School laboratories and people who experiment at home need a light ring stand for the bench: a base with an upright that carries two rings and a clamp. The rings hold funnels, gauze and flasks. The clamp holds a test tube or the neck of a flask. Pupils move the fittings many times a day with bare hands, so each must slide, swing and lock without a tool. A fitting low on the stand should come off without stripping those above it. A hand may press the ware down in a ring with 50 N.

The stand is sold taken apart and put together by the buyer with one spanner. It is a cheap product, and 30,000 are made a year. The maker is a sheet-metal and wire shop. It can pay for a press tool where one shape is used often, but not for a separate tool for every fitting, and it has only a few minutes of hand assembly for each stand.

| Need | Target or limit |
|---|---|
| Height to the upright's top, and longest packed piece | 450 mm at most |
| Base on the bench | 220 x 160 mm at most |
| Mass | 1.25 kg at most |
| Load | 0.5 kg on each ring, 0.3 kg in the clamp |
| Sag of a loaded ring | 3 mm at most |
| Stability, all loads over the base | stands on a 5 degree slope |
| Height adjustment of each fitting, all three fitted | 280 mm at least |
| Adjustment of the clamp's reach | 60 mm at least |
| Push along its rod that a locked fitting resists | 50 N, with 1 N m at most on the lock |
| Ware in the rings | funnels of 60 to 75 mm; flasks of 64 and 85 mm |
| Ware in the clamp | 12 to 30 mm across, glass not scratched |
| Surroundings | 5 to 60 °C; wiped with water or 70% ethanol |

## Design

**What the stand has to bear**

The rated loads are 5 N on each ring and 3 N in the clamp. With everything swung to one side and the clamp run out, they bend the upright's foot with about 5 × 100 + 5 × 88.5 + 3 × 180 = 1,480 N mm. A 50 N hand on the ware in the large ring is worse: 50 × 100 = 5,000 N mm. These two cases size the steel. Stability and mass size the base.

**Keeping a light stand on its feet**

1. *A pressed sheet base, not a cast plate.* An iron plate of 200 x 140 x 4 mm weighs 0.81 kg. That leaves 0.44 kg, and the upright (0.25 kg), rings, stems and shank (0.19 kg) use nearly all of it before there is a lock or a jaw. A tray of 1.5 mm DC01 weighs about 0.36 kg. It is 200 x 140 mm at the bench, and its skirt is cut back so that it stands on four corner toes.

2. *The upright stands 35 mm off centre.* The rings' centres lie 100 and 88.5 mm from it. Swung along the base, they come 65 and 53.5 mm past the middle, inside the 100 mm half length. From a central upright the large ring's load would hang right at the edge.

3. *A 10 mm upright.* With the 1,480 N mm above taken at 370 mm, the rod moves about 1.0 mm there; an 8 mm rod would move 2.4 mm. The 392 mm rod gives each fitting 392 − 13.5 (knob over the deck) − 11 (half a boss) − 44 (two other bosses) = 323 mm of travel.

4. *A keyed foot.* The M8 foot has two flats and sits in a hole of the same outline. The buyer tightens the nut from below without gripping the plated rod, and swinging a ring cannot unscrew it. At 5 N m the nut pulls 5 / (0.2 × 0.008) = 3,100 N. The shoulder's rim starts to lift at about 3,100 × 2 mm = 6 N m, above the 5 N m push. A 28 x 3 mm washer welded under the deck spreads the load into the sheet.

**One lock for four places**

5. *A boss bent from strip.* A closed collar with a set screw is simpler, but a low one comes off only after all those above it. A cast bosshead needs its own tool and a foundry. We bend 4 mm S355 strip into a G: a lip, a V seat, a back and a lug with an M6 thread. With the screw run back about seven turns, the upright passes out through the mouth. Four per stand make 120,000 a year, which pays for a progressive die.

6. *The grip.* At 0.6 N m the screw pushes with 0.6 / (0.2 × 0.006) = 500 N. Screw tip and two V flanks together press with 500 + 2 × 389 = 1,280 N; at a friction of 0.12 that holds about 150 N. At 1 N m (833 N) the inside of the lug's bend carries about 190 MPa, against 355 MPa at yield.

7. *The same strip makes the bosshead.* Two bosses stand ridge to ridge at 90 degrees. One has a saddle 1.5 mm deep, which fits the other's round ridge and sets the right angle for welding. The second boss has its mouth upward, so a loosened clamp stays lying in it.

8. *Star knobs.* Five lobes, 27 mm across, are moulded over an M6 x 35 screw. With the tip on the clamp's thin rod, 7 mm remains between hub and lug.

**Rings that stay level**

9. *6 mm wire for rings and stems.* The bores are 75 and 52 mm: the first carries gauze and the 85 mm flask, the second the 64 mm flask and the funnels. A 50 N push puts 50 × 90 / 21.2 = 212 MPa into the stem's root, which is S355. Wire of 4 mm would see over 700 MPa.

10. *One stem for both rings.* The large ring's centre then lies about as far out as the jaws at their shortest reach, so a flask can stand on the ring with its neck in the clamp.

**A clamp that opens itself**

11. *Two pressed jaws on a rivet, closed by a wing nut on an eye bolt.* A screw pushing one sliding jaw would need about 18 mm of screw travel for the range of 12 to 30 mm. Here the bolt is 26 mm from the pivot and the pads 63 mm, so the pads move 2.4 times as far as the nut. A spring on the bolt opens the jaw. It is still compressed by about 3 mm at full opening.

12. *V pads with 2 mm cork.* Shut, they leave a circle of 9.4 mm. A 35 mm vessel seats at about 24 of the 27.5 degrees of opening. At 0.1 N m on the nut each pad presses with about 100 × 26 / 63 = 41 N.

13. *A 7 mm shank* slides 80 mm in the bosshead. A PVC sleeve on its tail ends the travel outward, and a 3 mm wire on the fixed jaw ends it inward.

**What each process asks of the shape**

- Base: blanked, drawn, trimmed, pierced, powder coated. Sloping skirt, inside radii of at least 3 mm, hole and seats masked.
- Upright: turned from bright bar, flats milled, plated.
- Bosses: progressive die, then tapped. One gauge throughout; the saddle is milled on one in four.
- Rings: coiled and butt welded. Stems: cut from wire and coped.
- Jaws: pressed in 1.5 mm S355, open along the pull, holes pierced after forming.
- Shank: cut, chamfered and bent.
- Eye bolt: cold headed, cross drilled, thread rolled.
- Knobs: phenolic pressed over the screw heads. Liners: die-cut cork. Sleeve: cut tube.
- Welded steel fittings are plated after welding, so the joints are covered too.
- Bought: M8 nut and washer, M6 screws, rivets, M5 wing nut, bench clamp. The stainless spring is coiled to size.

**Order of assembly**

1. Weld the washer under the base; coat.
2. Weld rings, stems and bosses, the bosshead pair, and shank and stop wire to the fixed jaw; plate.
3. Glue a liner into each jaw. Rivet in the eye bolt, drop the spring over it, fit the moving jaw and its rivet, run on the wing nut.
4. Glue on the sleeve.
5. The buyer bolts the upright to the base, slides on large ring, small ring and bosshead, and lays the clamp in, running each one's knob into its boss before fitting the next.
6. Before a ring or the clamp is used beside the base, the bench clamp goes on by hand.

**Check against the brief**

| Target | Verdict |
|---|---|
| Height and packed length | met: 406 mm high, upright 404.5 mm long |
| Base | met: 200 x 140 mm |
| Mass | met by the stand, at 1.10 kg; 1.22 kg with the bench clamp isn't shown until one is chosen and weighed |
| Loads | met in the steel: 5 × 90 / 21.2 = 21 MPa in a stem, 1,480 / 98 = 15 in the upright, 3 × 180 / 33.7 = 16 in the shank, against at least 235 at yield; welds to be tested |
| Ring sag | to be tested: rod and stem give about 0.6 mm at the ring's centre with all loads to one side, the deck's share is not known |
| 5 degree slope | to be tested; estimated at 5 to 6 degrees at worst, with every fitting at the top and its load above a long edge; if it falls short, the base must grow toward 160 mm and the mass be summed again |
| Height adjustment | met: 323 mm, or 313 mm if the three knobs stand in line and meet before the bosses do |
| Reach adjustment | met: 80 mm, the first 77 mm on straight rod |
| 50 N push | met: about 250 N at 1 N m |
| Ware in the rings | met: bores 52 and 75 mm |
| Ware in the clamp | met: 10 to 35 mm, on cork |
| Surroundings | to be tested: the coatings suit wiping, but the masked joint at the upright's foot has only oil, which repeated wiping removes, so a lasting seal must be chosen; cork, glue and PVC do not bear an autoclave, and bleach attacks the plating |
| 50 N hand on the ware | met in the stem, at 212 MPa; deck and welds to be tested; with either ring beside the base, not met by the stand alone, which tips; with the bench clamp on, 63 N of hold against the 30 N needed, to be tested |
| Low fitting comes off alone | met: through the boss's 16 mm mouth |
| Moved by hand, built with one spanner | met: knobs and a wing nut lock the fittings, only the M8 foot nut needs a spanner; wear from daily use to be tested |
| Cheap product | not costed; press tools, two of them for unlike jaws, and minutes of hand assembly have to be worked out |

Weak spots, all still open; it has yet to be agreed with those who set the brief whether the stand may depend on a bench clamp:

- With everything swung over one long side and the clamp run out, the stand tips unless its base is clamped to the bench. It also tips when a 50 N hand presses on the large ring beside the base: 50 × 30 = 1,500 N mm, against 11 × 70 = 770 from its own weight. The small ring tips it too, at 50 × 18.5 = 925. A base of the full 160 mm would still tip, at 50 × 20 = 1,000 against 11 × 80 = 880, so each stand is packed with a bought aluminium G-clamp of 0.12 kg at most. It opens 50 mm, which leaves 36 mm for the bench under the 14 mm base. It grips the middle of the end farther from the upright, 70 mm from either long edge. There the hand and all the rated loads beside the base need (1,500 + 5 × 30 + 5 × 18.5 + 3 × 110) / 70 = 30 N, even without the stand's own weight; an 8 mm screw gives 0.1 / (0.2 × 0.008) = 63 N at 0.1 N m. This bench clamp is packed loose and isn't drawn in the model. It is still to be tested with the 50 N hand, and a stand used without it tips as before.
- A 50 N hand on the large ring's far rim, not on its ware, bends the foot with 50 × 140 = 7,000 N mm. A hand on the ware, with all the rated loads on the same side, gives 5,000 + 1,480 = 6,480 N mm. In both cases the upright's shoulder can lift slightly on the deck. With 6 N m on the foot nut it would lift only at 3,750 × 2 mm = 7.5 N m; whether the deck bears that has to be worked out.
- A loosened ring or bosshead drops if it is not held. It needs a drag spring or a stop collar, which isn't in the model yet.
- The small ring's centre is 11.5 mm nearer the upright than the large one's, so the two are never quite in plumb. A small-ring stem 11.5 mm longer would cure it.
- The stop wire works only with the jaws within about 30 degrees of level; beyond that the jaws' tails end the travel.
- More than about 0.4 N m on the wing nut of an empty clamp is expected to bend the jaw tips, which must be stiffened or given a stop before release.

design.py (build123d, millimetres) builds the pieces and their assembly, and ends with product, the parts list, where each made piece names the folder of its shop programs. Its other words: bodies: what moves as one, the first standing still; joins: how the copies of a body hold; joints: a tree, each at 0 in the pose drawn; stops: copies that meet at the end of a range; followers: pushed along until they touch; springs: their two ends; order: each copy with the way it comes from, and how far; show: about six seconds of the product at work; set: formed after fitting; comes_out: pulls right out; pushed: stays until it is moved on; carries: the load of its use; yearly: how many are made in a year; spec: the ratings, loads, sizes and flows of such a product.

FILE: design.py
"""Ring stand: pressed base, upright, two rings and a flask clamp in a bosshead."""
from math import ceil, cos, radians, sin, tan

from build123d import *


# Base
BASE_L, BASE_W, BASE_H = 200, 140, 14
BASE_T = 1.5
SKIRT = 8  # the skirt spreads this far on each side
CORNER_R, DECK_R = 6, 4.5
FOOT_L, FOOT_H, FOOT_R = 25, 4, 2
TOE_L, TOE_RUN, TOE_H = 8, 6, 1.5  # each foot dips to a toe at the corner
ROD_X = 35

# Upright
ROD_D, ROD_L, DOME_R = 10, 392, 4
STUD_D, STUD_PITCH, STUD_L, STUD_CHAMFER = 8, 1.25, 12.5, 1  # M8 foot
STUD_AF, STUD_PLAIN, STUD_PLAY = 6.5, 2.5, 0.2  # two flats key it in the deck, where it has no thread
WASHER_BORE, WASHER_D, WASHER_T = 9, 28, 3  # ISO 7094 M8, which stiffens the deck
NUT_AF, NUT_H = 13, 6.8  # ISO 4032 M8

# Boss: a strip bent to a lip, a V seat, a back and a lug
BOSS_T, BOSS_BEND_R = 4, 3.2  # the strip's gauge gives the lug four turns of thread
SEAT_W, LUG_W = 22, 18
VEE = 40  # half the seat's angle
LIP_L, LIP_R = 8.5, 2
FLUTE_Z, FLUTE_L, FLUTE_W, FLUTE_H = 5.5, 7, 2, 0.2  # two coined flutes on the lip
BACK_Y, LUG_X = 5.5, 18  # inner faces, from the upright's axis; a shank that lies on the back still faces the screw's tip
VEE_X = ROD_D / 2 / sin(radians(VEE))  # where the seat's flanks would meet
BEND_X = VEE_X - BOSS_BEND_R / sin(radians(VEE))
RIDGE_R = BOSS_BEND_R + BOSS_T
RIDGE_X = BEND_X + RIDGE_R
KNEE_X = VEE_X - BACK_Y / tan(radians(VEE))  # where flank and back would meet
BACK_FROM, BACK_TO = KNEE_X - BOSS_BEND_R * tan(radians(VEE / 2)), BOSS_BEND_R - LUG_X
SADDLE_H = 1.5  # the cross boss straddles its partner's ridge so far
CROSS_X = 2 * RIDGE_X - SADDLE_H

# Knob on an ISO 4017 M6 screw
SCREW_D, SCREW_PITCH, SCREW_L, SCREW_AF, SCREW_HEAD = 6, 1, 35, 10, 4
LOBES, LOBE_R, KNOB_R, VALLEY_R = 5, 5.5, 13.5, 1.5
GRIP_H, GRIP_EDGE = 7, 1.5
HUB_H, HUB_D, HUB_ROOT_D, HUB_BLEND = 7, 12.5, 14, 1.5
DRAFT, SCREW_CHAMFER = 1.5, 0.6

# Rings
WIRE_D, STEM_L = 6, 46.5
BUTT_D, BUTT_R = 6.5, 1.5  # the dressed bead where a ring is welded shut
UPSET_D, UPSET_L, UPSET_LAP = 6.5, 2, 0.25  # the stem's root swells and sinks over the boss's ridge as it is welded
COPE_H = 1.5  # its other end straddles the ring so far
LARGE_D, SMALL_D = 87, 64  # outside
LARGE_BUTT, SMALL_BUTT = 100, 73  # degrees from the stem's outward direction to the ring's joint

# Jaws: x from the pivot toward the shank, y from the rib's axis toward the other jaw
JAW_T, JAW_BEND_R, RIB_BLEND = 1.5, 4, 1.5
SHANK_D = 7
SHANK_PLAY, JAW_PLAY = 0.2, 0.3  # a side, in the channel and between the ears
FIXED_R = SHANK_D / 2 + SHANK_PLAY  # inside the ribs
MOVING_R = FIXED_R + JAW_T + JAW_PLAY
PAD_W, PAD_CORNER = 27, 1.5
TIP_X, APEX_X, PAD_END_X, ARM_X, EAR_X, TAIL_X = -86, -63, -41, -37, -9, 10
LAND_Y, NOTCH_L, NOTCH_H = 4.5, 28, 4  # shut, the lined notches leave a circle of 9.4
NOSE_X, NOSE_Y = -49, 8  # the rib runs out in an arc about this point
THROAT_R = 4
FORM_H, FORM_MARGIN = 22, 10  # the pressing before it is trimmed
# From each rib's axis to the pivot, the flange's edge and the ear's top; then the ear's two radii
FIXED_PIVOT, FIXED_FLANGE, FIXED_EAR, FIXED_CORNERS = 12.5, 8, 19.5, (6, 2)
MOVING_PIVOT, MOVING_FLANGE, MOVING_EAR, MOVING_CORNERS = 8, 5.5, 16, (6, 10)
PIVOT_D, PIN_D, RIVET_PLAY = 3, 3, 0.2  # the jaws' rivet and the bolt's
RIVET_END, ROLL_D, ROLL_H, RIVET_BORE, RIVET_BORE_L = 0.2, 4.6, 0.6, 2, 2  # end play, rolled rim and hollow tail
FIXED_W, MOVING_W = 2 * (FIXED_R + JAW_T), 2 * (MOVING_R + JAW_T)
SPOT_X, SPOT_R, SPOT_H = 1, 20, 0.25  # the electrode's dimple over the shank
SLOT_X, SLOT_L, SLOT_W, SLOT_R = -24.6, 6, 5.4, 2
LINER_T, LINER_FLANK = 2, 14  # it runs this far up the V's rear flank
JAW_SHUT, JAW_SWING = 5, 27.5  # degrees inward from parallel when shut; opening

# Eye bolt, spring and DIN 315 M5 wing nut
BOLT_X, BOLT_Y, BOLT_SWING = -26, 3.5, 16
BOLT_D, BOLT_PITCH, BOLT_L, BOLT_CHAMFER = 5, 0.8, 39, 0.6
EYE_D, EYE_L, EYE_EDGE = 7, 8, 0.2
SPRING_D, SPRING_WIRE, SPRING_COILS, SPRING_FREE, SPRING_L = 6.6, 0.6, 10, 30, 15.1
WING_TURN, WING_TURNS = -20, 14
WING_HUB_D, WING_HUB_TOP, WING_HUB_H = 10, 8, 6.5
WING_SPAN, WING_H, WING_T, WING_R, WING_RISE = 25, 13, 2, 3, 40
WING_Y = FIXED_PIVOT + (MOVING_PIVOT + MOVING_R + JAW_T) / cos(radians(JAW_SHUT)) + (BOLT_X + WING_HUB_D / 2) * tan(radians(JAW_SHUT))

# Shank, sleeve and stop wire
SHANK_L, SHANK_KINK, SHANK_BEND_R = 140, 6, 20
SHANK_X, SHANK_CHAMFER = -14, 0.5  # its end in the jaw
SLEEVE_D, SLEEVE_L, SLEEVE_X = 8.5, 108, 1.2
SLEEVE_BORE, SHANK_TAIL = SHANK_D + 0.1, SLEEVE_X + SLEEVE_L  # the rod fills the sleeve to its end
STOP_D, STOP_X, STOP_Y = 3, 3, 18  # with the jaws near level it meets the boss's flat back
REACH = 36.5  # from the pivot to the middle of the bosshead
STOP_L = REACH - BACK_Y - BOSS_T - STOP_X
SHANK_SEAT = VEE_X - SHANK_D / 2 / sin(radians(VEE))

# Settings: height and bearing of each fitting, the clamp's roll, each knob's turn
LARGE_Z, LARGE_TURN = 138, -92
SMALL_Z, SMALL_TURN = 232, -152
HEAD_Z, HEAD_TURN, ROLL = 314, -106, 15
KNOB_TURNS = (-10, -20, 36, 12)


def polar(length, angle):
    return Vector(length * cos(radians(angle)), length * sin(radians(angle)))


def base_form(inset=0):
    """The solid under the base's outer face, or under a face that lies inset below it."""
    slope = SKIRT / BASE_H
    side = inset * (1 + slope**2) ** 0.5
    with BuildPart() as form:
        for z in (-BASE_H, BASE_H - inset):
            with BuildSketch(Plane.XY.offset(z)):
                Rectangle(BASE_L - 2 * (side + slope * z), BASE_W - 2 * (side + slope * z))
        loft()
        fillet(form.edges().group_by(Axis.Z)[1], CORNER_R - inset)
        fillet(form.edges().group_by(Axis.Z)[-1], DECK_R - inset)
    return form.part


def make_base():
    with BuildPart() as base:
        add(base_form())
        add(base_form(BASE_T), mode=Mode.SUBTRACT)
        split(bisect_by=Plane.XY)
        for plane, length in ((Plane.XZ, BASE_L), (Plane.YZ, BASE_W)):  # the skirt is cut back between the feet
            toe, foot = length / 2 - TOE_L, length / 2 - FOOT_L
            half = [(toe + TOE_RUN, -TOE_H), (toe - TOE_RUN, TOE_H), (foot, TOE_H), (foot - FOOT_H + TOE_H, FOOT_H)]
            with BuildSketch(plane) as gap:
                Polygon(*half, *[(-x, z) for x, z in reversed(half)], align=None)
                fillet(gap.vertices().filter_by(lambda v: v.Y > 0), FOOT_R)
            extrude(amount=BASE_L, both=True, mode=Mode.SUBTRACT)
        with BuildSketch():  # the keyed hole for the upright
            with Locations((ROD_X, 0)):
                Circle((STUD_D + STUD_PLAY) / 2)
                Rectangle(ROD_D, STUD_AF + STUD_PLAY, mode=Mode.INTERSECT)
        extrude(amount=BASE_H, mode=Mode.SUBTRACT)
    return base.part


def make_deck_washer():
    with BuildPart() as washer:
        Cylinder(WASHER_D / 2, WASHER_T, align=(Align.CENTER, Align.CENTER, Align.MIN))
        Hole(WASHER_BORE / 2)
    return washer.part


def make_foot_nut():
    with BuildPart() as nut:
        with BuildSketch():
            RegularPolygon(NUT_AF / 2, 6, major_radius=False)
        extrude(amount=NUT_H)
        Hole(STUD_D / 2)
    return nut.part


def make_upright():
    with BuildPart() as rod:
        with BuildSketch(Plane.XZ) as half:
            Polygon((0, -STUD_L), (STUD_D / 2 - STUD_CHAMFER, -STUD_L), (STUD_D / 2, STUD_CHAMFER - STUD_L), (STUD_D / 2, 0),
                    (ROD_D / 2, 0), (ROD_D / 2, ROD_L), (0, ROD_L), align=None)
            fillet(half.vertices().group_by(Axis.Y)[-1].sort_by(Axis.X)[-1], DOME_R)
        revolve(axis=Axis.Z)
        with BuildSketch():  # the flats
            Circle(ROD_D / 2)
            Rectangle(ROD_D, STUD_AF, mode=Mode.SUBTRACT)
        extrude(amount=-STUD_L, mode=Mode.SUBTRACT)
    return rod.part


def make_boss():
    lip = Vector(BEND_X, 0) + polar(BOSS_BEND_R, 90 - VEE) + polar(LIP_L, 180 - VEE)
    with BuildPart() as boss:
        with BuildSketch():
            with BuildLine():
                FilletPolyline(lip, (VEE_X, 0), (KNEE_X, -BACK_Y), (-LUG_X, -BACK_Y), (-LUG_X, LUG_W / 2), radius=BOSS_BEND_R)
                offset(amount=BOSS_T, side=Side.LEFT)
            make_face()
        extrude(amount=SEAT_W / 2, both=True)
        fillet(boss.edges().filter_by(Axis((0, 0, 0), polar(1, 90 - VEE))).group_by(Axis.Y)[-1], LIP_R)
        with BuildSketch(Plane.XZ):  # the back tapers to the lug
            Polygon((BACK_FROM, SEAT_W / 2), (-LUG_X - BOSS_T, SEAT_W / 2), (-LUG_X - BOSS_T, LUG_W / 2), (BACK_TO, LUG_W / 2), align=None)
            mirror(about=Plane.XZ)
        extrude(amount=BACK_Y + BOSS_T, mode=Mode.SUBTRACT)
        with BuildSketch(Plane.YZ.offset(-LUG_X)):  # the lug's round end
            Rectangle(LUG_W, SEAT_W, align=(Align.MIN, Align.CENTER))
            Circle(LUG_W / 2, mode=Mode.SUBTRACT)
        extrude(amount=-BOSS_T, mode=Mode.SUBTRACT)
        with Locations(Plane.YZ):  # the screw's thread
            Cylinder(SCREW_D / 2, LUG_X + BOSS_T, align=(Align.CENTER, Align.CENTER, Align.MAX), mode=Mode.SUBTRACT)
        with BuildSketch(Plane(lip + polar(LIP_L / 2, -VEE), x_dir=polar(1, -VEE), z_dir=polar(1, 90 - VEE)).offset(BOSS_T)):  # the flutes
            with GridLocations(0, 2 * FLUTE_Z, 1, 2):
                SlotOverall(FLUTE_L, FLUTE_W)
        extrude(amount=-FLUTE_H, mode=Mode.SUBTRACT)
    return boss.part


def make_cross_boss():
    """A boss with a saddle across its ridge, which sets it square on the boss that grips the upright."""
    with BuildPart() as boss:
        add(make_boss())
        with Locations((CROSS_X - BEND_X, 0, 0)):
            Cylinder(RIDGE_R, SEAT_W, rotation=(90, 0, 0), mode=Mode.SUBTRACT)
    return boss.part


def make_knob_screw():
    with BuildPart() as screw:
        Cylinder(SCREW_D / 2, SCREW_L, align=(Align.CENTER, Align.CENTER, Align.MAX))
        chamfer(screw.edges().sort_by(Axis.Z)[0], SCREW_CHAMFER)
        with BuildSketch():
            RegularPolygon(SCREW_AF / 2, 6, major_radius=False)
        extrude(amount=SCREW_HEAD)
    return screw.part


def make_knob():
    with BuildPart() as knob:
        with BuildSketch() as star:
            Circle(KNOB_R - LOBE_R)
            with PolarLocations(KNOB_R - LOBE_R, LOBES):
                Circle(LOBE_R)
            fillet(star.vertices().filter_by(lambda v: v.center().length < KNOB_R - 1), VALLEY_R)
        extrude(amount=GRIP_H)
        draft(knob.faces().filter_by(GeomType.CYLINDER), Plane.XY, DRAFT)
        fillet(knob.edges().group_by(Axis.Z)[-1], GRIP_EDGE)
        Cone(HUB_D / 2, HUB_ROOT_D / 2, HUB_H, rotation=(0, 0, 180), align=(Align.CENTER, Align.CENTER, Align.MAX))
        fillet(knob.faces().filter_by(Plane.XY).sort_by(Axis.Z)[1].inner_wires()[0].edges(), HUB_BLEND)
        add(make_knob_screw(), mode=Mode.SUBTRACT)
    return knob.part


def make_ring(outside):
    """Its joint lies on +x."""
    radius = (outside - WIRE_D) / 2
    with BuildPart() as ring:
        Torus(radius, WIRE_D / 2)
        with Locations((radius, 0, 0)):
            Torus(BUTT_D / 2 - BUTT_R, BUTT_R, rotation=(90, 0, 0))
    return ring.part


def make_large_ring():
    return make_ring(LARGE_D)


def make_small_ring():
    return make_ring(SMALL_D)


def make_stem():
    """As welded, from the boss's ridge to the ring; one cope serves both rings."""
    with BuildPart() as stem:
        with BuildSketch():
            Polygon((-UPSET_LAP, 0), (STEM_L + COPE_H, 0), (STEM_L + COPE_H, WIRE_D / 2), (UPSET_L, WIRE_D / 2),
                    (UPSET_L / 2, UPSET_D / 2), (-UPSET_LAP, UPSET_D / 2), align=None)
        revolve(axis=Axis.X)
        with Locations((-RIDGE_R, 0, 0)):
            Cylinder(RIDGE_R, SEAT_W, rotation=(0, 0, 180), mode=Mode.SUBTRACT)
        with Locations((STEM_L + LARGE_D / 2, 0, 0)):
            Torus((LARGE_D - WIRE_D) / 2, WIRE_D / 2, mode=Mode.SUBTRACT)
    return stem.part


def pad_line(start, end):
    """The corners of the pad's inner face: land, V notch, land."""
    return [(start, LAND_Y), (APEX_X - NOTCH_L / 2, LAND_Y), (APEX_X, LAND_Y - NOTCH_H), (APEX_X + NOTCH_L / 2, LAND_Y), (end, LAND_Y)]


def jaw_form(rib_r, grow=0):
    """The solid that fills a jaw's inner face, or a face that lies grow outside it."""
    start, end, r = TIP_X - FORM_MARGIN, TAIL_X + FORM_MARGIN, rib_r + grow
    with BuildPart() as rib:
        with BuildSketch(Plane.YZ.offset(NOSE_X)):
            Circle(r)
            Rectangle(NOSE_Y, 2 * r, align=(Align.MIN, Align.CENTER))
        revolve(axis=Axis((NOSE_X, NOSE_Y, 0), (0, 0, -1)), revolution_arc=90)
        with BuildSketch(Plane.YZ.offset(NOSE_X)):
            Circle(r)
            Rectangle(FORM_H, 2 * r, align=(Align.MIN, Align.CENTER))
        extrude(amount=end - NOSE_X)
    with BuildPart() as form:
        with BuildSketch():
            with BuildLine():
                FilletPolyline(*pad_line(start, ARM_X), (ARM_X + FORM_H - LAND_Y, FORM_H), (end, FORM_H), radius=JAW_BEND_R)
                if grow:
                    offset(amount=grow, side=Side.RIGHT, closed=False)
                Polyline((start, LAND_Y - grow), (start, FORM_H + FORM_MARGIN), (end, FORM_H + FORM_MARGIN), (end, FORM_H - grow))
            make_face()
        extrude(amount=PAD_W, both=True)
        add(rib)
        fillet([e for e in form.edges(Select.NEW) if e.center().X < end - JAW_T], RIB_BLEND + JAW_T - grow)
    return form.part


def jaw(rib_r, pivot, flange, ear, ear_r, tail_r):
    """A pressed jaw: a V pad, and a round rib that deepens into a channel with two ears."""
    neck, back = rib_r + 2 * JAW_T + RIB_BLEND, -rib_r - 2 * JAW_T
    with BuildPart() as part:
        add(jaw_form(rib_r, JAW_T))
        add(jaw_form(rib_r), mode=Mode.SUBTRACT)
        with BuildSketch(Plane.XZ) as plan:
            Polygon((TIP_X, -PAD_W / 2), (PAD_END_X, -PAD_W / 2), (ARM_X, -neck), (TAIL_X, -neck),
                    (TAIL_X, neck), (ARM_X, neck), (PAD_END_X, PAD_W / 2), (TIP_X, PAD_W / 2), align=None)
            fillet(plan.vertices().filter_by(lambda v: v.X < ARM_X), PAD_CORNER)
        extrude(amount=FORM_H, both=True, mode=Mode.INTERSECT)
        with BuildSketch() as side:
            Polygon((TIP_X, back), (TAIL_X, back), (TAIL_X, ear), (EAR_X, ear), (EAR_X, flange), (TIP_X, flange), align=None)
            for corner, radius in (((EAR_X, flange), THROAT_R), ((EAR_X, ear), ear_r), ((TAIL_X, ear), tail_r)):
                fillet(side.vertices().sort_by_distance(corner)[0], radius)
        extrude(amount=PAD_W, both=True, mode=Mode.INTERSECT)
        with Locations((0, pivot)):
            Cylinder((PIVOT_D + RIVET_PLAY) / 2, PAD_W, mode=Mode.SUBTRACT)
    return part.part


def make_fixed_jaw():
    with BuildPart() as part:
        add(jaw(FIXED_R, FIXED_PIVOT, FIXED_FLANGE, FIXED_EAR, *FIXED_CORNERS))
        with Locations((BOLT_X, BOLT_Y)):
            Cylinder((PIN_D + RIVET_PLAY) / 2, PAD_W, mode=Mode.SUBTRACT)
        with Locations((SPOT_X, SPOT_H - FIXED_W / 2 - SPOT_R)):
            Sphere(SPOT_R, mode=Mode.SUBTRACT)
    return part.part


def make_moving_jaw():
    with BuildPart() as part:
        add(jaw(MOVING_R, MOVING_PIVOT, MOVING_FLANGE, MOVING_EAR, *MOVING_CORNERS))
        with BuildSketch(Plane.XZ):  # the slot for the bolt
            with Locations((SLOT_X, 0)):
                RectangleRounded(SLOT_L, SLOT_W, SLOT_R)
        extrude(amount=MOVING_R + JAW_T, mode=Mode.SUBTRACT)
    return part.part


def make_liner():
    *front, apex, rear = [Vector(corner) for corner in pad_line(TIP_X, ARM_X)[:-1]]
    with BuildPart() as liner:
        with BuildSketch():
            with BuildLine():
                FilletPolyline(*front, apex, apex + (rear - apex).normalized() * LINER_FLANK, radius=JAW_BEND_R)
                offset(amount=LINER_T, side=Side.LEFT)
            make_face()
        extrude(amount=PAD_W / 2, both=True)
    return liner.part


def make_eye_bolt():
    """Along z, with the origin in the eye."""
    with BuildPart() as bolt:
        Cylinder(EYE_D / 2, EYE_L)
        fillet(bolt.edges().filter_by(GeomType.CIRCLE), EYE_EDGE)
        with BuildSketch(Plane.XY.offset(EYE_L / 2)):
            Circle(BOLT_D / 2)
        extrude(amount=BOLT_L)
        chamfer(bolt.edges().sort_by(Axis.Z)[-1], BOLT_CHAMFER)
        Cylinder((PIN_D + RIVET_PLAY) / 2, EYE_L, rotation=(90, 0, 0), mode=Mode.SUBTRACT)
    return bolt.part


def make_spring():
    with BuildPart() as spring:
        with BuildSketch():
            Circle(SPRING_D / 2)
            Circle(SPRING_D / 2 - SPRING_WIRE, mode=Mode.SUBTRACT)
        extrude(amount=SPRING_L)
    return spring.part


def make_wing_nut():
    with BuildPart() as nut:
        Cone(WING_HUB_D / 2, WING_HUB_TOP / 2, WING_HUB_H, align=(Align.CENTER, Align.CENTER, Align.MIN))
        with BuildSketch(Plane.XZ):
            tip = Vector(WING_SPAN / 2 - WING_R, WING_H - WING_R)
            SlotCenterPoint(tip - polar(WING_HUB_TOP / 2, WING_RISE), tip, 2 * WING_R)
            mirror(about=Plane.YZ)
        extrude(amount=WING_T / 2, both=True)
        Hole(BOLT_D / 2)
    return nut.part


def rivet(d, stack):
    """A semi-tubular rivet as set: its tail is rolled over to a fixed height, so that it doesn't pinch the ears."""
    head, high, tail = 1.75 * d / 2, 0.6 * d, -stack - RIVET_END
    bore, floor = RIVET_BORE / 2, tail - ROLL_H + RIVET_BORE_L
    with BuildPart() as part:
        with BuildSketch(Plane.XZ):
            with BuildLine():
                Polyline((head, 0), (d / 2, 0), (d / 2, tail), (ROLL_D / 2, tail))
                SagittaArc((ROLL_D / 2, tail), (bore, tail), ROLL_H)
                Polyline((bore, tail), (bore, floor), (0, floor), (0, high))
                TangentArc((0, high), (head, 0), tangent=(1, 0))
            make_face()
        revolve(axis=Axis.Z)
    return part.part


def make_pivot_rivet():
    return rivet(PIVOT_D, MOVING_W)


def make_bolt_rivet():
    return rivet(PIN_D, FIXED_W)


def make_shank():
    with BuildPart() as shank:
        with BuildLine():
            tail = polar(SHANK_TAIL, SHANK_KINK)
            FilletPolyline((0, 0, 0), (SHANK_L, 0, 0), (SHANK_L + tail.X, 0, -tail.Y), radius=SHANK_BEND_R)
        with BuildSketch(Plane.YZ):
            Circle(SHANK_D / 2)
        sweep()
        chamfer([face.edge() for face in shank.faces().filter_by(GeomType.PLANE)], SHANK_CHAMFER)
    return shank.part


def make_sleeve():
    with BuildPart() as sleeve:
        with BuildSketch(Plane.YZ):
            Circle(SLEEVE_D / 2)
            Circle(SLEEVE_BORE / 2, mode=Mode.SUBTRACT)
        extrude(amount=SLEEVE_L)
    return sleeve.part


def make_stop_wire():
    with BuildPart() as wire:
        with BuildSketch(Plane.YZ):
            Circle(STOP_D / 2)
        extrude(amount=STOP_L)
    return wire.part


# Places. A boss has its rod along z, its seat toward +x and its screw toward -x.
LARGE = Pos(ROD_X, 0, LARGE_Z) * Rot(Z=LARGE_TURN)
SMALL = Pos(ROD_X, 0, SMALL_Z) * Rot(Z=SMALL_TURN)
HEAD = Pos(ROD_X, 0, HEAD_Z) * Rot(Z=HEAD_TURN)
CROSS = HEAD * Pos(CROSS_X, 0, 0) * Rot(Z=180) * Rot(X=90)
BOSSES = (LARGE, SMALL, HEAD, CROSS)
TIPS = (-ROD_D / 2,) * 3 + (SHANK_SEAT - SHANK_D / 2,)
KNOBS = [boss * Pos(tip - SCREW_L, 0, 0) * Rot(Y=-90) * Rot(Z=turn) for boss, tip, turn in zip(BOSSES, TIPS, KNOB_TURNS)]
LARGE_RING = LARGE * Pos(RIDGE_X + STEM_L + LARGE_D / 2, 0, 0)
SMALL_RING = SMALL * Pos(RIDGE_X + STEM_L + SMALL_D / 2, 0, 0)
SHANK = HEAD * Pos(CROSS_X - SHANK_SEAT, -REACH, 0) * Rot(Z=90) * Rot(X=ROLL)
CLAMP = SHANK * Pos(0, SHANK_PLAY, 0)  # the shank lies on the channel's floor
PIVOT = CLAMP * Pos(0, FIXED_PIVOT, 0)
JAW = PIVOT * Rot(Z=JAW_SHUT) * Rot(X=180) * Pos(0, -MOVING_PIVOT, 0)
BOLT = CLAMP * Pos(BOLT_X, BOLT_Y, 0) * Rot(X=-90)
TAIL = SHANK * Pos(SHANK_X + SHANK_L, 0, 0) * Rot(Y=SHANK_KINK)

if __name__ == "__main__":
    boss, stem, knob, screw, liner = make_boss(), make_stem(), make_knob(), make_knob_screw(), make_liner()
    assembly = Compound(children=[
        Location() * make_base(),  # Base-1
        Pos(ROD_X, 0, BASE_H - BASE_T - WASHER_T) * make_deck_washer(),  # Deck washer-1
        Pos(ROD_X, 0, BASE_H - BASE_T - WASHER_T - NUT_H) * make_foot_nut(),  # Foot nut-1
        Pos(ROD_X, 0, BASE_H) * make_upright(),  # Upright-1
        *[place * boss for place in (LARGE, SMALL, HEAD)],  # Boss
        CROSS * make_cross_boss(),  # Cross boss-1
        *[place * screw for place in KNOBS],  # Knob screw
        *[place * knob for place in KNOBS],  # Knob
        *[place * Pos(RIDGE_X, 0, 0) * stem for place in (LARGE, SMALL)],  # Stem
        LARGE_RING * Rot(Z=LARGE_BUTT) * make_large_ring(),  # Large ring-1
        SMALL_RING * Rot(Z=SMALL_BUTT) * make_small_ring(),  # Small ring-1
        SHANK * Pos(SHANK_X, 0, 0) * make_shank(),  # Shank-1
        TAIL * Pos(SLEEVE_X, 0, 0) * make_sleeve(),  # Sleeve-1
        CLAMP * make_fixed_jaw(),  # Fixed jaw-1
        JAW * make_moving_jaw(),  # Moving jaw-1
        *[place * liner for place in (CLAMP, JAW)],  # Liner
        CLAMP * Pos(STOP_X, STOP_Y, STOP_D / 2 - FIXED_R) * make_stop_wire(),  # Stop wire-1
        PIVOT * Pos(0, 0, MOVING_W / 2) * make_pivot_rivet(),  # Pivot rivet-1
        CLAMP * Pos(BOLT_X, BOLT_Y, FIXED_W / 2) * make_bolt_rivet(),  # Bolt rivet-1
        BOLT * make_eye_bolt(),  # Eye bolt-1
        BOLT * Pos(0, 0, EYE_L / 2) * make_spring(),  # Spring-1
        BOLT * Pos(0, 0, WING_Y - BOLT_Y) * Rot(Z=WING_TURN) * make_wing_nut(),  # Wing nut-1
    ])


def at(place, *point):
    return list((place * Pos(*point)).position)


def way(place, *direction):
    return list((Rot(*place.orientation) * Pos(*direction)).position)


UP, DOWN = [0, 0, 1], [0, 0, -1]
KNOB_LOOSE = -180
KNOB_OFF = [-360 * ceil((LUG_X + BOSS_T + tip) / SCREW_PITCH + 0.5) for tip in TIPS]  # the screw leaves its lug
WING_OFF = 360 * ceil((BOLT_Y + EYE_L / 2 + BOLT_L - WING_Y) / BOLT_PITCH)
FITTINGS = ("large ring", "small ring", "bosshead", "clamp")
RODS, SEATS = ("Upright-1",) * 3 + ("Shank-1",), ("Boss-1", "Boss-2", "Boss-3", "Cross boss-1")
LOWEST, HIGHEST = BASE_H + KNOB_R, BASE_H + ROD_L - SEAT_W / 2
SLIDES = [[LOWEST + i * SEAT_W - z, HIGHEST - (2 - i) * SEAT_W - z] for i, z in enumerate((LARGE_Z, SMALL_Z, HEAD_Z))]
SLIDES.append([0, SHANK_X + SHANK_L + SLEEVE_X - REACH - SEAT_W / 2])


def setting(n, on, point, axis):
    """Fitting n slides and swings once its knob is loose; for its whole travel its neighbours go to the upright's ends."""
    name = FITTINGS[n - 1]
    parked = {f"{other}.slide": SLIDES[i][i >= n] for i, other in enumerate(FITTINGS[:3]) if on == "stand" and other != name}
    return {"name": name, "type": "turn-slide", "on": on, "moves": name, "at": point, "axis": axis, "range": {"slide": SLIDES[n - 1], "turn": [-180, 180]},
            "after": {f"{name} knob": KNOB_LOOSE, **parked}, "holds_by": [f"Knob screw-{n}", RODS[n - 1]]}


def knob_joint(n, on):
    name, place = f"{FITTINGS[n - 1]} knob", KNOBS[n - 1]
    return {"name": name, "type": "screw", "on": on, "moves": name, "at": at(place, 0, 0, 0), "axis": way(place, 0, 0, -1),
            "pitch": SCREW_PITCH, "range": [KNOB_OFF[n - 1], 0], "comes_out": True}


def knob_steps(n):
    """A screw with its knob moulded on is run into boss n."""
    return [{"group": f"knob {n}", "steps": [{"put": [f"Knob screw-{n}"]}, {"put": [f"Knob-{n}"], "from": way(KNOBS[n - 1], 0, 0, 1), "travel": 20}]},
            {"put": [f"@knob {n}"], "from": way(KNOBS[n - 1], 0, 0, 1), "travel": 25}]


def ring_steps(n, ring):
    """The stem lies in the welder's jaws; boss and ring are pressed onto its ends."""
    boss = BOSSES[n - 1]
    return {"group": FITTINGS[n - 1], "steps": [{"put": [f"Stem-{n}"]}, {"put": [f"Boss-{n}"], "from": way(boss, -1, 0, 0), "travel": 10},
                                               {"put": [ring], "from": way(boss, 1, 0, 0), "travel": 10}]}


def knob_act(act, n, curve):
    """Turning knob n; the curve is degrees against N mm."""
    return {"act": act, "joint": f"{FITTINGS[n - 1]} knob", "from": curve[0][0], "to": curve[-1][0], "grip": f"Knob-{n}", "at": at(KNOBS[n - 1], KNOB_R, 0, GRIP_H / 2),
            "hold": SEATS[n - 1], "by": [[f"Knob screw-{n}", RODS[n - 1]], [f"Knob screw-{n}", SEATS[n - 1]]], "curve": curve, "source": "worked"}


def move_act(act, joint, grip, point, by, curve):
    return {"act": act, "joint": joint, "from": curve[0][0], "to": curve[-1][0], "grip": grip, "at": point, "hold": "Base-1", "by": by, "curve": curve, "source": "worked"}


LOOSEN = [[0, 450], [-20, 250], [-45, 10], [KNOB_LOOSE, 10]]
TIGHTEN = [[KNOB_LOOSE, 10], [-45, 10], [-20, 330], [0, 600]]
WING, WING_RUBS = at(BOLT * Pos(0, 0, WING_Y - BOLT_Y) * Rot(Z=WING_TURN), 9, 0, 9), ["Spring-1", ["Wing nut-1", "Moving jaw-1"], ["Wing nut-1", "Eye bolt-1"]]

product = {
    "name": "Ring stand with two rings and a flask clamp",
    "yearly": 30000,
    "pieces": {
        "Base": {"folder": "base", "material": "steel DC01", "finish": "black paint"},
        "Deck washer": {"bought": "plain steel washer ISO 7094 M8", "material": "mild steel S235", "finish": "black paint", "grams": 13},
        "Foot nut": {"bought": f"ISO4032 M{STUD_D}"},  # tightened to 5 N m
        "Upright": {"folder": "upright", "material": "mild steel S235", "finish": "chrome",
                    "threads": [{"male": True, "d": STUD_D, "pitch": STUD_PITCH, "from": [0, 0, -STUD_PLAIN], "to": [0, 0, -STUD_L]}]},
        "Boss": {"folder": "boss", "material": "structural steel S355", "finish": "chrome"},  # bosses and jaws are S355MC strip, which bends at half its thickness
        "Cross boss": {"folder": "cross_boss", "material": "structural steel S355", "finish": "chrome"},
        "Knob screw": {"bought": f"ISO4017 M{SCREW_D}x{SCREW_L}"},
        "Knob": {"folder": "knob", "material": "bakelite", "finish": "black plastic"},
        "Stem": {"folder": "stem", "material": "structural steel S355", "finish": "chrome"},
        "Large ring": {"folder": "large_ring", "material": "mild steel S235", "finish": "chrome"},
        "Small ring": {"folder": "small_ring", "material": "mild steel S235", "finish": "chrome"},
        "Shank": {"folder": "shank", "material": "structural steel S355", "finish": "chrome"},
        "Sleeve": {"folder": "sleeve", "material": "PVC", "finish": "white plastic"},
        "Fixed jaw": {"folder": "fixed_jaw", "material": "structural steel S355", "finish": "chrome"},
        "Moving jaw": {"folder": "moving_jaw", "material": "structural steel S355", "finish": "chrome"},
        "Liner": {"folder": "liner", "material": "cork", "finish": "#d98428 cork"},
        "Stop wire": {"folder": "stop_wire", "material": "structural steel S355", "finish": "chrome"},
        "Pivot rivet": {"bought": "semi-tubular rivet 3x16", "material": "cold-heading steel C10C", "finish": "zinc steel", "grams": 1, "set": True},
        "Bolt rivet": {"bought": "semi-tubular rivet 3x12", "material": "cold-heading steel C10C", "finish": "zinc steel", "grams": 0.8, "set": True},
        "Eye bolt": {"folder": "eye_bolt", "material": "cold-heading steel C10C", "finish": "zinc steel"},
        "Spring": {"folder": "spring", "material": "stainless steel 304", "finish": "stainless steel"},
        "Wing nut": {"bought": f"DIN315 M{BOLT_D}"},
    },
    "bodies": {
        "stand": ["Base-1", "Deck washer-1", "Foot nut-1", "Upright-1"],
        "large ring": ["Boss-1", "Stem-1", "Large ring-1"],
        "small ring": ["Boss-2", "Stem-2", "Small ring-1"],
        "bosshead": ["Boss-3", "Cross boss-1"],
        "clamp": ["Shank-1", "Sleeve-1", "Fixed jaw-1", "Liner-1", "Stop wire-1", "Pivot rivet-1", "Bolt rivet-1"],
        "bolt": ["Eye bolt-1", "Spring-1"],  # the spring is loose on the bolt, between eye and moving jaw
        "jaw": ["Moving jaw-1", "Liner-2"],
        "wing nut": ["Wing nut-1"],
        **{f"{name} knob": [f"Knob screw-{n}", f"Knob-{n}"] for n, name in enumerate(FITTINGS, 1)},
    },
    "joins": [
        ["Deck washer-1", "Base-1", "weld"], ["Shank-1", "Fixed jaw-1", "weld"],  # spot welds
        ["Stem-1", "Boss-1", "weld"], ["Stem-2", "Boss-2", "weld"],  # resistance butt welds, with the boss's seat on a mandrel
        ["Large ring-1", "Stem-1", "weld"], ["Small ring-1", "Stem-2", "weld"],  # resistance welds in the cope; each ring is butt welded shut before
        ["Cross boss-1", "Boss-3", "weld"],  # TIG, round the saddle's rim
        ["Stop wire-1", "Fixed jaw-1", "weld"],  # TIG, along the ear's top edge, from the channel's open side
        ["Liner-1", "Fixed jaw-1", "glue"], ["Liner-2", "Moving jaw-1", "glue"],  # the cork takes its V as it is pressed in; drawn formed
        ["Sleeve-1", "Shank-1", "glue"],
        *[[f"Knob-{n}", f"Knob screw-{n}", "overmould"] for n in (1, 2, 3, 4)],
    ],
    "joints": [
        # With its screw run back, each fitting also leaves sideways through the boss's mouth
        setting(1, "stand", at(LARGE, 0, 0, 0), UP),
        setting(2, "stand", at(SMALL, 0, 0, 0), UP),
        {**setting(3, "stand", at(HEAD, 0, 0, 0), UP), "comes_out": True},
        setting(4, "bosshead", at(SHANK, REACH, 0, 0), way(CLAMP, -1, 0, 0)),  # rolled until the stop wire misses the boss, it goes back to the jaws' tails
        knob_joint(1, "large ring"), knob_joint(2, "small ring"), knob_joint(3, "bosshead"), knob_joint(4, "bosshead"),
        {"name": "bolt", "type": "hinge", "on": "clamp", "moves": "bolt", "at": at(BOLT, 0, 0, 0), "axis": way(PIVOT, 0, 0, -1), "range": [0, BOLT_SWING]},
        {"name": "wing nut", "type": "screw", "on": "bolt", "moves": "wing nut", "at": at(BOLT, 0, 0, 0), "axis": way(BOLT, 0, 0, 1),
         "pitch": BOLT_PITCH, "range": [0, WING_OFF], "comes_out": True},
        {"name": "jaw", "type": "hinge", "on": "clamp", "moves": "jaw", "at": at(PIVOT, 0, 0, 0), "axis": way(PIVOT, 0, 0, -1), "range": [0, JAW_SWING]},
    ],
    "stops": [
        *[{"joint": f"{name} knob", "at": 0, "between": [f"Knob screw-{n + 1}", RODS[n]]} for n, name in enumerate(FITTINGS)],
        {"joint": "large ring.slide", "at": SLIDES[0][0], "between": ["Knob-1", "Base-1"]},
        {"joint": "large ring.slide", "at": SLIDES[0][1], "between": ["Boss-1", "Boss-2"]},
        {"joint": "small ring.slide", "at": SLIDES[1][0], "between": ["Boss-2", "Boss-1"]},
        {"joint": "small ring.slide", "at": SLIDES[1][1], "between": ["Boss-2", "Boss-3"]},
        {"joint": "bosshead.slide", "at": SLIDES[2][0], "between": ["Boss-3", "Boss-2"]},
        {"joint": "clamp.slide", "at": SLIDES[3][0], "between": ["Stop wire-1", "Boss-3"]},
        {"joint": "clamp.slide", "at": SLIDES[3][1], "between": ["Sleeve-1", "Cross boss-1"]},
        {"joint": "jaw", "at": 0, "between": ["Liner-2", "Liner-1"]},
        {"joint": "jaw", "at": JAW_SWING, "between": ["Moving jaw-1", "Fixed jaw-1"]},
    ],
    "followers": [{"joint": "jaw", "between": ["Moving jaw-1", "Wing nut-1"], "toward": 1},
                  {"joint": "bolt", "between": ["Eye bolt-1", "Moving jaw-1"], "pushed": True}],
    "springs": [{"copy": "Spring-1", "from": ["bolt", at(BOLT, 0, 0, EYE_L / 2)], "to": ["jaw", at(BOLT, 0, 0, EYE_L / 2 + SPRING_L)]}],
    "order": [
        {"put": ["Base-1"]},
        {"put": ["Deck washer-1"], "from": DOWN, "travel": 20},
        {"put": ["Upright-1"], "from": UP, "travel": 20},
        {"put": ["Foot nut-1"], "from": DOWN, "travel": 20},
        ring_steps(1, "Large ring-1"),
        {"put": ["@large ring"], "from": UP, "travel": ROD_L},
        *knob_steps(1),
        ring_steps(2, "Small ring-1"),
        {"put": ["@small ring"], "from": UP, "travel": ROD_L},
        *knob_steps(2),
        {"group": "bosshead", "steps": [{"put": ["Boss-3"]}, {"put": ["Cross boss-1"], "from": way(HEAD, 1, 0, 0), "travel": 10}]},
        {"put": ["@bosshead"], "from": UP, "travel": ROD_L},
        *knob_steps(3),
        {"group": "clamp", "steps": [
            {"put": ["Fixed jaw-1"]},
            {"put": ["Shank-1"], "from": way(CLAMP, 1, 0, 0), "travel": 30},
            {"put": ["Stop wire-1"], "from": way(CLAMP, 1, 0, 0), "travel": 15},
            {"put": ["Liner-1"], "from": way(CLAMP, 0, 1, 0), "travel": 20},
            {"put": ["Eye bolt-1"], "from": way(CLAMP, 0, 1, 0), "travel": 20},
            {"put": ["Bolt rivet-1"], "from": way(CLAMP, 0, 0, 1), "travel": 20},
            {"put": ["Spring-1"], "from": way(CLAMP, 0, 1, 0), "travel": 45},
            {"group": "jaw", "steps": [{"put": ["Moving jaw-1"]}, {"put": ["Liner-2"], "from": way(JAW, 0, 1, 0), "travel": 20}]},
            {"put": ["@jaw"], "from": way(CLAMP, 0, 1, 0), "travel": 45},
            {"put": ["Pivot rivet-1"], "from": way(CLAMP, 0, 0, 1), "travel": 20},
            {"put": ["Wing nut-1"], "from": way(CLAMP, 0, 1, 0), "travel": 30},
            {"put": ["Sleeve-1"], "from": way(TAIL, 1, 0, 0), "travel": SHANK_TAIL + 10}]},
        {"put": ["@clamp"], "path": [way(HEAD, 8, 0, 0), [0, 0, 120]]},
        *knob_steps(4),
    ],
    "show": [
        {"move": {"wing nut": WING_TURNS * 360}, "seconds": 1.5},
        {"move": {"small ring knob": -360}, "seconds": 0.5},
        {"move": {"small ring.slide": -50, "small ring.turn": -30}, "seconds": 1.2},
        {"move": {"small ring knob": 0}, "seconds": 0.5},
        {"move": {"clamp knob": -360}, "seconds": 0.4},
        {"move": {"clamp.slide": 20, "clamp.turn": ROLL}, "seconds": 0.8},
        {"move": {"clamp knob": 0}, "seconds": 0.4},
        {"move": {"wing nut": 4 * 360}, "seconds": 1.2},
    ],
    # Rated with rings and clamp swung over the base, as on any light stand; beside it, the base must be clamped to the bench
    "carries": [{"on": ["Large ring-1"], "newtons": 5}, {"on": ["Small ring-1"], "newtons": 5}, {"on": ["Liner-1"], "newtons": 3}],
    "spec": {
        "size": [None, None, 400], "grams": 970,
        "mates": [], "wetted": [], "meets": ["water", "ethanol"], "range_c": [5, 60],
        "loads": [{"joint": "small ring knob", "newton_metres": 1}, {"joint": "clamp knob", "newton_metres": 1}, {"joint": "wing nut", "newton_metres": 0.2}],
        "work": [{"drive": "wing nut", "by": "finger", "out": "jaw", "travel": JAW_SWING, "newtons": 1500}],  # N mm about the rivet, which is 24 N at the notch
        "acts": [
            knob_act("loosen a ring's knob", 2, LOOSEN),
            move_act("raise the ring", "small ring.slide", "Stem-2", at(SMALL, RIDGE_X + 10, 0, 0), [["Boss-2", "Upright-1"]], [[0, 1.2], [2, 1.1], [50, 1.1]]),
            move_act("swing the ring", "small ring.turn", "Stem-2", at(SMALL, RIDGE_X + STEM_L / 2, 0, 0), [["Boss-2", "Upright-1"]], [[0, 0.2], [-30, 0.2]]),
            knob_act("tighten the ring's knob", 2, TIGHTEN),
            move_act("raise the bosshead", "bosshead.slide", "Boss-3", at(HEAD, 0, -BACK_Y - BOSS_T, 0), [["Boss-3", "Upright-1"]], [[0, 2.8], [2, 2.6], [50, 2.6]]),
            knob_act("loosen the clamp's shank", 4, LOOSEN),
            move_act("set the clamp's reach", "clamp.slide", "Fixed jaw-1", at(CLAMP, EAR_X, 0, 0), [["Shank-1", "Cross boss-1"]], [[0, 0.5], [2, 0.4], [50, 0.4]]),
            move_act("roll the clamp level", "clamp.turn", "Fixed jaw-1", at(CLAMP, APEX_X, 0, PAD_W / 2), [["Shank-1", "Cross boss-1"]], [[0, 2], [ROLL, 2]]),
            knob_act("tighten the clamp's shank", 4, TIGHTEN),
            move_act("open the jaws", "wing nut", "Wing nut-1", WING, WING_RUBS, [[0, 60], [90, 12], [WING_TURNS * 360, 4]]),
            move_act("close the jaws", "wing nut", "Wing nut-1", WING, WING_RUBS, [[WING_TURNS * 360, 5], [90, 14], [0, 100]]),
            {"act": "lift", "mate": "bench", "from": 0, "to": 100, "grip": "Upright-1", "at": [ROD_X, 0, BASE_H + 50], "by": ["weight"],
             "curve": [[0, 0], [1, 10.8], [100, 10.8]], "source": "worked"},
        ],
    },
}
